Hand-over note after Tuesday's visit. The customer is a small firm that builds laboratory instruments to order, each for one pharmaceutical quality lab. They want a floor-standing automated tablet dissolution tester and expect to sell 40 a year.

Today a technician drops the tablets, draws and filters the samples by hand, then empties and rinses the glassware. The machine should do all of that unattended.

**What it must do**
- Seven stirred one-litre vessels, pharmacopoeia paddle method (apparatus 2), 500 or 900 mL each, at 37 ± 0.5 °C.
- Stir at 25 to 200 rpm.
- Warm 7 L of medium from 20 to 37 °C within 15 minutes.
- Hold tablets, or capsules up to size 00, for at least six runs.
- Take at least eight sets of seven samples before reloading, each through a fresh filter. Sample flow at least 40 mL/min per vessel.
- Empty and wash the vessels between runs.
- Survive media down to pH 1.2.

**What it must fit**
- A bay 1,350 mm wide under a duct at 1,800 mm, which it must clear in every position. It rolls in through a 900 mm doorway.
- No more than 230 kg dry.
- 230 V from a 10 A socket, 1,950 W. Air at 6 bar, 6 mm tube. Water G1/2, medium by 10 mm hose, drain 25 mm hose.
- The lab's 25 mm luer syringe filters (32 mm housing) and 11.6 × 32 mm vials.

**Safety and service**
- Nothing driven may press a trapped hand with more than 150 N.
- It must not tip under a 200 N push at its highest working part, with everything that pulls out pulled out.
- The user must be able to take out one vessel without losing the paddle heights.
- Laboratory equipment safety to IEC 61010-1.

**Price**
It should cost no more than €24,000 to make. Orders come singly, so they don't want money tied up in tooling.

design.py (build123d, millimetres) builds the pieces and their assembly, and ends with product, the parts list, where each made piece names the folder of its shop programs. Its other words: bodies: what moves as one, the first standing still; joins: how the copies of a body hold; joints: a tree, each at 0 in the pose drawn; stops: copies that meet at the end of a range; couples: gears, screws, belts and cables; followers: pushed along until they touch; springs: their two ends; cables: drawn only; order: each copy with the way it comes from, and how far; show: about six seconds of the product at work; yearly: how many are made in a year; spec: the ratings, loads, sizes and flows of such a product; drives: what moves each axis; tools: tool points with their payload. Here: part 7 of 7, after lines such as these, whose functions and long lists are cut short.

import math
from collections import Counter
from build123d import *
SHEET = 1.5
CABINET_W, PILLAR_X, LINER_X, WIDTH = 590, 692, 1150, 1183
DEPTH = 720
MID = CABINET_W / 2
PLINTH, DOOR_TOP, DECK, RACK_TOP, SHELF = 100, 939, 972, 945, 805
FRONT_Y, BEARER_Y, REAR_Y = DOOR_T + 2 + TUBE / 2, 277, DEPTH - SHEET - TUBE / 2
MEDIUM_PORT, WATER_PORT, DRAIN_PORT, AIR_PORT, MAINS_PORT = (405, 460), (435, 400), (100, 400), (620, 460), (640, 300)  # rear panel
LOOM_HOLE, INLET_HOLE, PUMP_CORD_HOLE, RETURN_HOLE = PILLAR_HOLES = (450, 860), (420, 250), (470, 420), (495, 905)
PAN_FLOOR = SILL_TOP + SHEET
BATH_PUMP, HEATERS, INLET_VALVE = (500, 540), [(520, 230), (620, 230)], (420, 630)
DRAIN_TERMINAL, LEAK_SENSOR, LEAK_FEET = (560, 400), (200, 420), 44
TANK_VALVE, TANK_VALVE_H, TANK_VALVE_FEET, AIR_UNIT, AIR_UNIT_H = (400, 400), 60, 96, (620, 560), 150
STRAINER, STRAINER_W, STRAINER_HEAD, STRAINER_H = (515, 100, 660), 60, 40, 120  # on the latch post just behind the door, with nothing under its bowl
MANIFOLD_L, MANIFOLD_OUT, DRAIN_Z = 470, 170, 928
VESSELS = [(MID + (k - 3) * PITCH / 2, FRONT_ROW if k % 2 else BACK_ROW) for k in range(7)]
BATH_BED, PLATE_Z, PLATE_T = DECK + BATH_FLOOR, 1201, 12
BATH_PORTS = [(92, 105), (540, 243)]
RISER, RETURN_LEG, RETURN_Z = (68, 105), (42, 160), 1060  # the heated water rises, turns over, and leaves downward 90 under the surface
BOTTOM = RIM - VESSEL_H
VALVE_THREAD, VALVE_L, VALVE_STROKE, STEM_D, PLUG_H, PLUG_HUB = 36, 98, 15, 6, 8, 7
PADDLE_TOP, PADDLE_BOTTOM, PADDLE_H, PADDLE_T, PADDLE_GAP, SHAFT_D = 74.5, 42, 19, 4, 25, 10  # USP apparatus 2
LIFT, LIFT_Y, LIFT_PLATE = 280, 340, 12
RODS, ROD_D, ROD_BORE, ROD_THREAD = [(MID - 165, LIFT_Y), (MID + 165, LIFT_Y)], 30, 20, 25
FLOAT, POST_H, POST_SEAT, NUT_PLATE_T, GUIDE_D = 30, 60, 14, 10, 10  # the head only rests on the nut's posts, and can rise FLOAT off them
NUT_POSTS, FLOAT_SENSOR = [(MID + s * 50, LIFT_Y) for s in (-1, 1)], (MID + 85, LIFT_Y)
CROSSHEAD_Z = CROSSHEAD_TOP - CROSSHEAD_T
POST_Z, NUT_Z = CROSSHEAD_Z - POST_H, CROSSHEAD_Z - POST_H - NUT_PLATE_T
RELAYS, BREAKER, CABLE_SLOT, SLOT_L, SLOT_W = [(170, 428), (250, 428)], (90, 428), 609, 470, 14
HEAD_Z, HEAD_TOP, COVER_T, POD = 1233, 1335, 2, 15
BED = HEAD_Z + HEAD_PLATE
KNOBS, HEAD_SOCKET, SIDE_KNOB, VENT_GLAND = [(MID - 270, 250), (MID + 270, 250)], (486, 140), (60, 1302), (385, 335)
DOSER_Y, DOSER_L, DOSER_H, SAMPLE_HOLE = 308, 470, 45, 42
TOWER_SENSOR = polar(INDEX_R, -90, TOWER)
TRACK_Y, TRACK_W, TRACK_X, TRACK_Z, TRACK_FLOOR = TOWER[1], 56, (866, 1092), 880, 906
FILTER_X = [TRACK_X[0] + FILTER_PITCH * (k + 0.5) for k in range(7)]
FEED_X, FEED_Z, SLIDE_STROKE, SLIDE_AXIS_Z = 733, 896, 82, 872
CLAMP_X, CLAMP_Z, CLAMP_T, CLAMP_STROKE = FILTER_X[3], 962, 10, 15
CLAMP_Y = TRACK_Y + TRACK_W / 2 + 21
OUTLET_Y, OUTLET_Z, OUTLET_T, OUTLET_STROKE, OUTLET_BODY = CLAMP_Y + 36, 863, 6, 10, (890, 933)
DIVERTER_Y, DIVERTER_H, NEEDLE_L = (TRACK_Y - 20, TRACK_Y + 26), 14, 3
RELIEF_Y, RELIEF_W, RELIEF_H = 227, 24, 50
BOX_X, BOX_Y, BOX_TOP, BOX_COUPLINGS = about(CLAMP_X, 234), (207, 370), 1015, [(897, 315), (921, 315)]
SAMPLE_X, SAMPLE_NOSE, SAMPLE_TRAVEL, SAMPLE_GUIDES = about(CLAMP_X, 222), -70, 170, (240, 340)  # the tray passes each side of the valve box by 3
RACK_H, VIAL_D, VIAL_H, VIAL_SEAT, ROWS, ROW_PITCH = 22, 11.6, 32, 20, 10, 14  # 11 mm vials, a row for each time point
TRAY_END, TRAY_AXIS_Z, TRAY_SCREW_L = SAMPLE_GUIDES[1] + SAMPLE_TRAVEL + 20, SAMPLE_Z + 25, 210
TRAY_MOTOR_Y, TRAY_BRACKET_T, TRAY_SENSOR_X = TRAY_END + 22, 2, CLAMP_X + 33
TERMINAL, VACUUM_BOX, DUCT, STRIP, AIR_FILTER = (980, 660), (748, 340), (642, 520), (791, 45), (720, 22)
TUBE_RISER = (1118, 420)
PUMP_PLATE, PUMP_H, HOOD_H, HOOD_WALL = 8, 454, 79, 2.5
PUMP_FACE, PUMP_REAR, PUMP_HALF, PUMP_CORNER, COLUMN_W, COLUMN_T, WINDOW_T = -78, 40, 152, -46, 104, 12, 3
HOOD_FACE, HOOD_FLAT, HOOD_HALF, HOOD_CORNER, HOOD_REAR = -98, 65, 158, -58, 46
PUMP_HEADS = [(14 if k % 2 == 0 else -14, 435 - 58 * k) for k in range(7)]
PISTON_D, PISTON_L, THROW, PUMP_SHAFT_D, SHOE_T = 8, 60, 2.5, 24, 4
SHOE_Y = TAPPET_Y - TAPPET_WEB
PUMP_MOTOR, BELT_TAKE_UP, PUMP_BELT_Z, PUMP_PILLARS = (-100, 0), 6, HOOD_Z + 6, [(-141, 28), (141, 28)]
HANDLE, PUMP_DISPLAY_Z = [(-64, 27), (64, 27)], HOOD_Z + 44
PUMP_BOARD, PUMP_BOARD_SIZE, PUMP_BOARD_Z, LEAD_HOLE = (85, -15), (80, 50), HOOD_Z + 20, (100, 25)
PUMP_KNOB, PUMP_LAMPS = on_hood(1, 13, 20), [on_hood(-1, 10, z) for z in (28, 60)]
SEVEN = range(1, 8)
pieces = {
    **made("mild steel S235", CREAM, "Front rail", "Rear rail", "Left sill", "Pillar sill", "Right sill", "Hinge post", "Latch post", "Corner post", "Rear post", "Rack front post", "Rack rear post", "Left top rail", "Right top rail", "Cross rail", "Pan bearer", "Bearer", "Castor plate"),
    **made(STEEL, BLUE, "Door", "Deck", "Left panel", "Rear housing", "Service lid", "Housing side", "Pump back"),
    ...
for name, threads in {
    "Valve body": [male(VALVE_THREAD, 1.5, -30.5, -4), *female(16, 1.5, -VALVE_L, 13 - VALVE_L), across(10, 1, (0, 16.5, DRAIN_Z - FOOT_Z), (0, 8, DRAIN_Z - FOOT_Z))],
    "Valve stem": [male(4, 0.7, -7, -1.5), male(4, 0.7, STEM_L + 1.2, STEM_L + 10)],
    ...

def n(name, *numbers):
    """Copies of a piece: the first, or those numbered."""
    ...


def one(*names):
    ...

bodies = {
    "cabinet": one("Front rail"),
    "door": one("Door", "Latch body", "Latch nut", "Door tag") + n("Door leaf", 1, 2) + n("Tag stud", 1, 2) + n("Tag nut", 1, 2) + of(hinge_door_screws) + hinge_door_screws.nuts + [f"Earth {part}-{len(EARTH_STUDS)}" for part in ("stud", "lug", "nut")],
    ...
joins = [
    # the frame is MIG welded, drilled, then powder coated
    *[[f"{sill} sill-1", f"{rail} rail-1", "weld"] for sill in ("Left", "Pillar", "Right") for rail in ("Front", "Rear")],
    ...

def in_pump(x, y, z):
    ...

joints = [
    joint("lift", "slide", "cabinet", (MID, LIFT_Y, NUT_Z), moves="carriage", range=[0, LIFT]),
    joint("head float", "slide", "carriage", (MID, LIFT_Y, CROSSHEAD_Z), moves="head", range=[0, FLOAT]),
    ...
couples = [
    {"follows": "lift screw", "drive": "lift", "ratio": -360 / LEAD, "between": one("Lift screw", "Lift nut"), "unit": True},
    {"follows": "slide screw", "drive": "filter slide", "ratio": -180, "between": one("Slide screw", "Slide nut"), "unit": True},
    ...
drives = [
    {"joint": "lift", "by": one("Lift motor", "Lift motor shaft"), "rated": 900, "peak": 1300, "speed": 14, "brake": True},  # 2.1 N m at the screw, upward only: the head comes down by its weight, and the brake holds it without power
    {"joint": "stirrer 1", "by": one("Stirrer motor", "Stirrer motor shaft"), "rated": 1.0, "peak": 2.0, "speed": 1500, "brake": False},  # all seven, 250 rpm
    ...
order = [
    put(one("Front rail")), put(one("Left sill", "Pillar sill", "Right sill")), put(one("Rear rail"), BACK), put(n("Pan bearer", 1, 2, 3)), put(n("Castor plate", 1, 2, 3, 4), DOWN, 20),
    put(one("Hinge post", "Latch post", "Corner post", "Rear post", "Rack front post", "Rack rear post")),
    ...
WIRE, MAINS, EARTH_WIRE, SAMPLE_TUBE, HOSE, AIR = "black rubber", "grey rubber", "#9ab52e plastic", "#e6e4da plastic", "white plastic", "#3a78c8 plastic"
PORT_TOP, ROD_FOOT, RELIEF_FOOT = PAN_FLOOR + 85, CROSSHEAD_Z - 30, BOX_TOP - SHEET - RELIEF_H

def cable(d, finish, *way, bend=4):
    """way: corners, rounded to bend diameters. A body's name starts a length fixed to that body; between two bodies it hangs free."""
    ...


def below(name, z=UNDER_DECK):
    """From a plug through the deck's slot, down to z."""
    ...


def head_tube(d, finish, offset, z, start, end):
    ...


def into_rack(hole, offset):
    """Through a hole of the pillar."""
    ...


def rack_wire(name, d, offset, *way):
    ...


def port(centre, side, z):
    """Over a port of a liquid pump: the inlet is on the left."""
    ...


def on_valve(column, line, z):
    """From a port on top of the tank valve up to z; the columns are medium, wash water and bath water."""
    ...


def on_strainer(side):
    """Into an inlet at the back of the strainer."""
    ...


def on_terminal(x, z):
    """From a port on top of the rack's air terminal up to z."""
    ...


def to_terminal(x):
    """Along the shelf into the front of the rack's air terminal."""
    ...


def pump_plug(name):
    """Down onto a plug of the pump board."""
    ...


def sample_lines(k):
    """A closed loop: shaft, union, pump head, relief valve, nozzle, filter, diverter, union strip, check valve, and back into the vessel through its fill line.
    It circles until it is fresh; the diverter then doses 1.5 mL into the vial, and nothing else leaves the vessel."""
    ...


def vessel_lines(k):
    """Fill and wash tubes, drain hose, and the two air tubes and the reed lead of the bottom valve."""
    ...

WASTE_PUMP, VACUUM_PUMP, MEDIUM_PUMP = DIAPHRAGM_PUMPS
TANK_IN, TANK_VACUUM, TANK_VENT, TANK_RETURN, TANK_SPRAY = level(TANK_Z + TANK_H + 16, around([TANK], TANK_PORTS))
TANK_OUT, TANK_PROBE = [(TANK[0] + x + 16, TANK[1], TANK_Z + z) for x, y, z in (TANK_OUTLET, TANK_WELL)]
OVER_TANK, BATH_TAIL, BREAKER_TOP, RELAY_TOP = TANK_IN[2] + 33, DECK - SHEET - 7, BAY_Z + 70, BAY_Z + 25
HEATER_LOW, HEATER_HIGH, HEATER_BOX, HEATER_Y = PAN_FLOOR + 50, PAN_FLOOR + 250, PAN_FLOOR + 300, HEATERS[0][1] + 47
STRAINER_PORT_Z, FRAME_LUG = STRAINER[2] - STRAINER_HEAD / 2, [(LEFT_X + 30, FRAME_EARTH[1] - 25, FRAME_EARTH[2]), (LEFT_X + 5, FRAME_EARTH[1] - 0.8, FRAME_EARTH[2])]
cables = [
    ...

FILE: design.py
    rack_wire("sample tray", 4, (-10, -6), (CLAMP_X, TRAY_MOTOR_Y + 22, SHELF + 80), (CLAMP_X, TRAY_MOTOR_Y + 22, TRAY_AXIS_Z + 21)),
    cable(3, WIRE, (TRAY_SENSOR_X, TRAY_END + 27, TRAY_AXIS_Z), (TRAY_SENSOR_X, TRAY_MOTOR_Y + 45, TRAY_AXIS_Z), *to_terminal(45)),
    cable(4, WIRE, *below("vacuum controller", 880), (*DUCT, 880), (*DUCT, RACK_TOP)),
    cable(4, WIRE, (*DUCT, RACK_TOP + 38), (*DUCT, RACK_TOP + 58), (DUCT[0] + 60, DUCT[1] - 40, RACK_TOP + 45), (VACUUM_BOX[0] - 20, VACUUM_BOX[1] + 100, RACK_TOP), (VACUUM_BOX[0] - 20, VACUUM_BOX[1] + 60, RACK_TOP)),
    cable(4, WIRE, *on_terminal(67, SHELF + 95), (TERMINAL[0] + 67, BOX_Y[1] - 30, SHELF + 95), (TERMINAL[0] + 67, RELIEF_Y + 50, BOX_TOP - 25), (TERMINAL[0] + 67, RELIEF_Y + RELIEF_W / 2, BOX_TOP - 25)),
    cable(4, WIRE, *on_terminal(74, SHELF + 85), (TERMINAL[0] + 74, 260, SHELF + 85), "outlet", (TERMINAL[0] + 74, DIVERTER_Y[1] + 30, OUTLET_Z - 6), (TERMINAL[0] + 74, DIVERTER_Y[1], OUTLET_Z - 6)),
    cable(3, WIRE, (*TOWER_SENSOR, RACK_TOP - 31), (*TOWER_SENSOR, SHELF + 60), (799, 50, SHELF + 30), (812, 230, SHELF + 25), (835, 420, SHELF + 22), (835, 600, SHELF + 14), *to_terminal(-68)),
    cable(3, WIRE, (LEAK_SENSOR[0], LEAK_SENSOR[1] + 12, PAN_FLOOR + 7), (LEAK_SENSOR[0], LEAK_SENSOR[1] + 35, PAN_FLOOR + 14), (DRAIN_TERMINAL[0] - 60, LEAK_SENSOR[1] + 35, PAN_FLOOR + 14), (DRAIN_TERMINAL[0] - 60, DRAIN_TERMINAL[1] + 20, PAN_FLOOR + 14)),
    *[cable(2.5, WIRE, *on_terminal(x, TRACK_Z + 44), (TERMINAL[0] + x, y, TRACK_Z + 44)) for x, y in ((-42, CLAMP_Y + 21), (-2, OUTLET_Y + 15))],
    cable(6, WIRE, *below("pump", PUMP_CORD_HOLE[1]), (PILLAR_X - 45, CABLE_SLOT - 50, PUMP_CORD_HOLE[1]), *into_rack(PUMP_CORD_HOLE, (6, 0)), (PILLAR_X + 125, PUMP_CORD_HOLE[0] - 50, PUMP_CORD_HOLE[1]), "drawer", in_pump(PUMP_MOTOR[0], PUMP_REAR + 40, 300),
          in_pump(PUMP_MOTOR[0], 12, 300), in_pump(-30, 28, 296), in_pump(30, 28, 296), in_pump(LEAD_HOLE[0] + 3, LEAD_HOLE[1], 296), in_pump(LEAD_HOLE[0] + 3, LEAD_HOLE[1], PUMP_BOARD_Z + 40), *pump_plug("bus"), bend=3),
    cable(4, WIRE, "drawer", in_pump(PUMP_MOTOR[0] + 28.5, 20, 406), in_pump(0, 32, 406), in_pump(LEAD_HOLE[0] - 4, LEAD_HOLE[1], 406), in_pump(LEAD_HOLE[0] - 4, LEAD_HOLE[1], PUMP_BOARD_Z + 40), *pump_plug("motor"), bend=3),
    cable(3, WIRE, "drawer", in_pump(20, HOOD_FACE + HOOD_WALL + 14, PUMP_DISPLAY_Z), in_pump(20, -55, PUMP_DISPLAY_Z), *pump_plug("display")),
    *[cable(3, WIRE, "drawer", *[in_pump(*(part.origin - part.z_dir * d)) for d in (deep, 30)], *pump_plug(name)) for name, part, deep in (("knob", PUMP_KNOB, 12), ("lamps", PUMP_LAMPS[0], 8), ("lamps", PUMP_LAMPS[1], 8))],

    cable(6, AIR, (AIR_PORT[0], DEPTH + 18, AIR_PORT[1]), (*AIR_UNIT, AIR_PORT[1]), (*AIR_UNIT, PAN_FLOOR + AIR_UNIT_H)),
    cable(6, AIR, (AIR_UNIT[0], AIR_UNIT[1] - 25, PAN_FLOOR + 14), (AIR_UNIT[0], DRAIN_TERMINAL[1] + 20, PAN_FLOOR + 14)),
    cable(6, AIR, (DRAIN_TERMINAL[0] - 67, DRAIN_TERMINAL[1], PAN_FLOOR + 55), (DRAIN_TERMINAL[0] - 67, DRAIN_TERMINAL[1], 260), (PILLAR_X - 45, LOOM_HOLE[0] + 7, 700), *into_rack(LOOM_HOLE, (7, 6)), (855, 580, SHELF + 30), *to_terminal(-40)),
    *[cable(4, AIR, *on_terminal(x, TRACK_Z + 32), (TERMINAL[0] + x, y, TRACK_Z + 32)) for x, y in ((-42, CLAMP_Y + 21), (38, CLAMP_Y + 21), (-10, OUTLET_Y + 15), (8, OUTLET_Y + 15))],
    *[cable(4, AIR, (x + 16, TERMINAL[1], SHELF + 55), (x + 16, TERMINAL[1], SHELF + 90), (x, y, BOX_TOP - 40), (x, y, BOX_TOP - SHEET - 7)) for x, y in BOX_COUPLINGS],

    *[cable(10, HOSE, (x, DEPTH - SHEET - 7, z), (x, INLET_VALVE[1] - 14, z), (x, INLET_VALVE[1] - 14, PAN_FLOOR + 36)) for x, z in (MEDIUM_PORT, WATER_PORT)],
    cable(8, HOSE, (INLET_VALVE[0] - 15, INLET_VALVE[1] - 35, PAN_FLOOR + 18), (INLET_VALVE[0] - 15, 555, PAN_FLOOR + 18), (INLET_VALVE[0] - 15, 555, OVER_TANK), (INLET_VALVE[0] - 15, TANK_IN[1], OVER_TANK), (*TANK_IN[:2], OVER_TANK), TANK_IN),
    cable(8, HOSE, TANK_OUT, (375, *TANK_OUT[1:]), (350, 340, 300), port(MEDIUM_PUMP, -1, 300), port(MEDIUM_PUMP, -1, PORT_TOP)),
    cable(8, HOSE, port(MEDIUM_PUMP, 1, PORT_TOP), port(MEDIUM_PUMP, 1, 270), (350, 355, 270), (500, 350, 270), (HEATERS[1][0], HEATER_Y + 60, HEATER_LOW), (HEATERS[1][0], HEATER_Y, HEATER_LOW)),
    cable(8, HOSE, (HEATERS[1][0], HEATER_Y, HEATER_HIGH), (HEATERS[1][0], HEATER_Y + 80, HEATER_HIGH), (450, HEATER_Y + 80, HEATER_HIGH + 25), *on_valve(-1, -1, HEATER_HIGH)[::-1]),
    cable(8, HOSE, *on_valve(-1, 0, 460), (370, TANK_RETURN[1], OVER_TANK), (*TANK_RETURN[:2], OVER_TANK), TANK_RETURN),
    head_tube(6, HOSE, (0, 2.2), BED + 39, on_valve(-1, 1, 330), [(RODS[1][0], DOSER_Y + 10, BED + 39)]),
    cable(6, HOSE, (INLET_VALVE[0] + 15, INLET_VALVE[1] - 35, PAN_FLOOR + 18), (INLET_VALVE[0] + 15, 560, PAN_FLOOR + 18), *on_valve(0, 1, 250)[::-1]),
    cable(6, HOSE, *on_valve(0, -1, 460), (390, TANK_SPRAY[1], OVER_TANK), (*TANK_SPRAY[:2], OVER_TANK), TANK_SPRAY),
    head_tube(4, HOSE, (0, -3.2), BED + 27, on_valve(0, 0, 300), [(RODS[1][0], DOSER_Y + 10, BED + 27)]),
    cable(5, HOSE, TANK_VENT, (*TANK_VENT[:2], OVER_TANK), (TANK_VENT[0], 420, OVER_TANK), (600, LOOM_HOLE[0] - 11, 700), (600, LOOM_HOLE[0] - 11, LOOM_HOLE[1] - 8), (VACUUM_BOX[0], LOOM_HOLE[0] - 11, LOOM_HOLE[1] - 8), (VACUUM_BOX[0], VACUUM_BOX[1] + 60, LOOM_HOLE[1] - 8)),
    cable(
        4, HOSE, (FILTER_X[6] - 16, RELIEF_Y, RELIEF_FOOT), (FILTER_X[6] - 16, RELIEF_Y, RELIEF_FOOT - 30), (FILTER_X[6] - 16, BOX_Y[1] + 15, RELIEF_FOOT - 30), (*TUBE_RISER, RELIEF_FOOT - 60), (*TUBE_RISER, 740), (1040, 440, 560), (800, INLET_HOLE[0], 300),
        (770, *INLET_HOLE), (640, *INLET_HOLE), (640, INLET_HOLE[0], 885), (550, BEARER_Y, 890), (550, BEARER_Y, DRAIN_Z), (MID + MANIFOLD_L / 2, BEARER_Y, DRAIN_Z),
    ),
    cable(6, HOSE, TANK_VACUUM, (*TANK_VACUUM[:2], OVER_TANK), (55, 300, OVER_TANK), (55, 420, 330), port(VACUUM_PUMP, -1, 300), port(VACUUM_PUMP, -1, PORT_TOP)),
    cable(5, WIRE, port(VACUUM_PUMP, 1, PORT_TOP), port(VACUUM_PUMP, 1, PUMP_CORD_HOLE[1]), (PILLAR_X - 90, PUMP_CORD_HOLE[0] - 8, PUMP_CORD_HOLE[1]), (PILLAR_X + 75, PUMP_CORD_HOLE[0] - 8, PUMP_CORD_HOLE[1]), (PILLAR_X + 20, 70, 470), (*AIR_FILTER, 700), (*AIR_FILTER, SHELF - SHEET - 7), bend=12),  # the vacuum pump's black exhaust hose
    cable(10, HOSE, (MID + MANIFOLD_OUT, BEARER_Y, DRAIN_Z - 27), (MID + MANIFOLD_OUT, BEARER_Y, STRAINER[2]), *on_strainer(-1)),
    cable(10, HOSE, (STRAINER[0] - STRAINER_W / 2 - 15, STRAINER[1], STRAINER_PORT_Z), (425, STRAINER[1], STRAINER_PORT_Z), (425, STRAINER[1], 245), (445, 445, 315), (130, 450, 315), port(WASTE_PUMP, -1, 285), port(WASTE_PUMP, -1, PORT_TOP)),
    cable(10, HOSE, *on_valve(1, 0, 480), (500, 270, 590), *on_strainer(1)),  # drains the bath
    cable(10, HOSE, port(WASTE_PUMP, 1, PORT_TOP), port(WASTE_PUMP, 1, DRAIN_PORT[1]), (DRAIN_PORT[0], 620, DRAIN_PORT[1]), (DRAIN_PORT[0], DEPTH - SHEET - 7, DRAIN_PORT[1])),
    cable(10, HOSE, (*BATH_PORTS[1], BATH_TAIL), (*BATH_PORTS[1], 540), *on_valve(1, -1, 330)[::-1]),
    cable(10, HOSE, *on_valve(1, 1, 265), port(BATH_PUMP, -1, 265), port(BATH_PUMP, -1, PORT_TOP)),
    cable(10, HOSE, port(BATH_PUMP, 1, PORT_TOP), port(BATH_PUMP, 1, 280), (465, 440, 250), (465, 360, HEATER_LOW + 30), (HEATERS[0][0], HEATER_Y + 50, HEATER_LOW), (HEATERS[0][0], HEATER_Y, HEATER_LOW)),
    cable(10, HOSE, (HEATERS[0][0], HEATER_Y, HEATER_HIGH), (HEATERS[0][0], HEATER_Y + 50, HEATER_HIGH), (440, 290, HEATER_HIGH + 40), (440, 240, 700), (*BATH_PORTS[0], 700), (*BATH_PORTS[0], BATH_TAIL)),
    cable(10, HOSE, (*BATH_PORTS[0], BATH_BED + 12), (*BATH_PORTS[0], BATH_BED + 40), (*RISER, 1090), (*RISER, PLATE_Z - 8), (*RETURN_LEG, PLATE_Z - 8), (*RETURN_LEG, RETURN_Z), bend=10),  # stiff tube, bent hot
    cable(8, HOSE, "head", (*VENT_GLAND, HEAD_TOP - SHEET - 7), (*VENT_GLAND, HEAD_TOP + 15), (340, 300, 1392), (285, 300, 1420), (234, 300, 1429), bend=12),  # the head's vent hose, open at its end
    *[line for k in range(7) for line in sample_lines(k) + vessel_lines(k)],
]

STIR, PUMPED = "stirrer 1", "pump"

product = {
    "name": "Automated tablet dissolution tester",
    "yearly": 40,
    "pieces": pieces,
    "bodies": bodies,
    "joins": joins,
    "joints": joints,
    "couples": couples,
    "followers": [
        *[{"joint": f"tappet {k}", "between": n("Tappet", k) + n("Cam bearing outer", k), "toward": -1} for k in SEVEN],
        *[{"joint": f"piston {k}", "between": n("Piston shoe", k) + n("Tappet", k), "toward": -1} for k in SEVEN],
        *[{"joint": f"nozzle {k}", "between": n("Luer nozzle", k) + n("Filter", k), "toward": -1} for k in SEVEN],
    ],
    "springs": [
        *[{"copy": f"Piston spring-{k + 1}", "from": ["drawer", in_pump(x, PUMP_FACE + COLUMN_T, z)], "to": [f"piston {k + 1}", in_pump(x, SHOE_Y - SHOE_T, z)]} for k, (x, z) in enumerate(PUMP_HEADS)],
        *[{"copy": f"Float spring-{k + 1}", "from": ["carriage", (*centre, POST_Z)], "to": ["head", (*centre, CROSSHEAD_Z)]} for k, centre in enumerate(NUT_POSTS)],
    ],
    "stops": [
        {"joint": "lift", "at": 0, "between": one("Head plate", "Head stop")},
        {"joint": "lift", "at": LIFT, "between": one("Lift buffer", "Lift bush")},
        {"joint": "head float", "at": 0, "between": one("Crosshead", "Nut post")},
        {"joint": "head float", "at": FLOAT, "between": one("Shoulder screw", "Nut plate")},
        {"joint": "sample tray", "at": 0, "between": one("Sample tray", "Tray guide")},
        {"joint": "sample tray", "at": SAMPLE_TRAVEL, "between": ["Sample tray-1", "Tray guide-2"]},
    ],
    "drives": drives,
    "tools": [{"on": "Paddle-4", "at": [*VESSELS[3], BOTTOM + PADDLE_GAP], "payload_kg": 0.1}],
    "cables": cables,
    "order": order,
    "show": [
        {"move": {"lift": LIFT}, "seconds": 1.2},
        {"move": {"lift": 0, "carousel": 120}, "seconds": 1.2},
        {"move": {"magazine 4": -40, "filter slide": SLIDE_STROKE, STIR: 360}, "seconds": 1},
        {"move": {"filter slide": 0, STIR: 720}, "seconds": 0.8, "steady": True},
        {"move": {"filter outlet": OUTLET_STROKE, STIR: 810}, "seconds": 0.2, "steady": True},
        {"move": {"filter clamp": CLAMP_STROKE, STIR: 900}, "seconds": 0.3, "steady": True},
        {"move": {PUMPED: 1080, "sample tray": (ROWS - 1) * ROW_PITCH, STIR: 1620}, "seconds": 1.6, "steady": True},
        {"move": {"filter clamp": 0, "filter outlet": 0, "sample tray": 0, **{f"valve {k}": VALVE_STROKE for k in SEVEN}}, "seconds": 0.8},
    ],
    "spec": {
        "size": [1190, None, 1555], "grams": 200000,
        "volts": 230, "watts": 1950, "hot": {"Heater-1": 50, "Heater-2": 50},
        "flows": [{"of": "water", "bar": 0.02, "in": [*VESSELS[3], BOTTOM + 20], "out": [VESSELS[3][0], VESSELS[3][1] + 30, DRAIN_Z], "open": {"valve 4": VALVE_STROKE}, "shut": {"valve 4": 0}, "bore": 5}],
    },
}
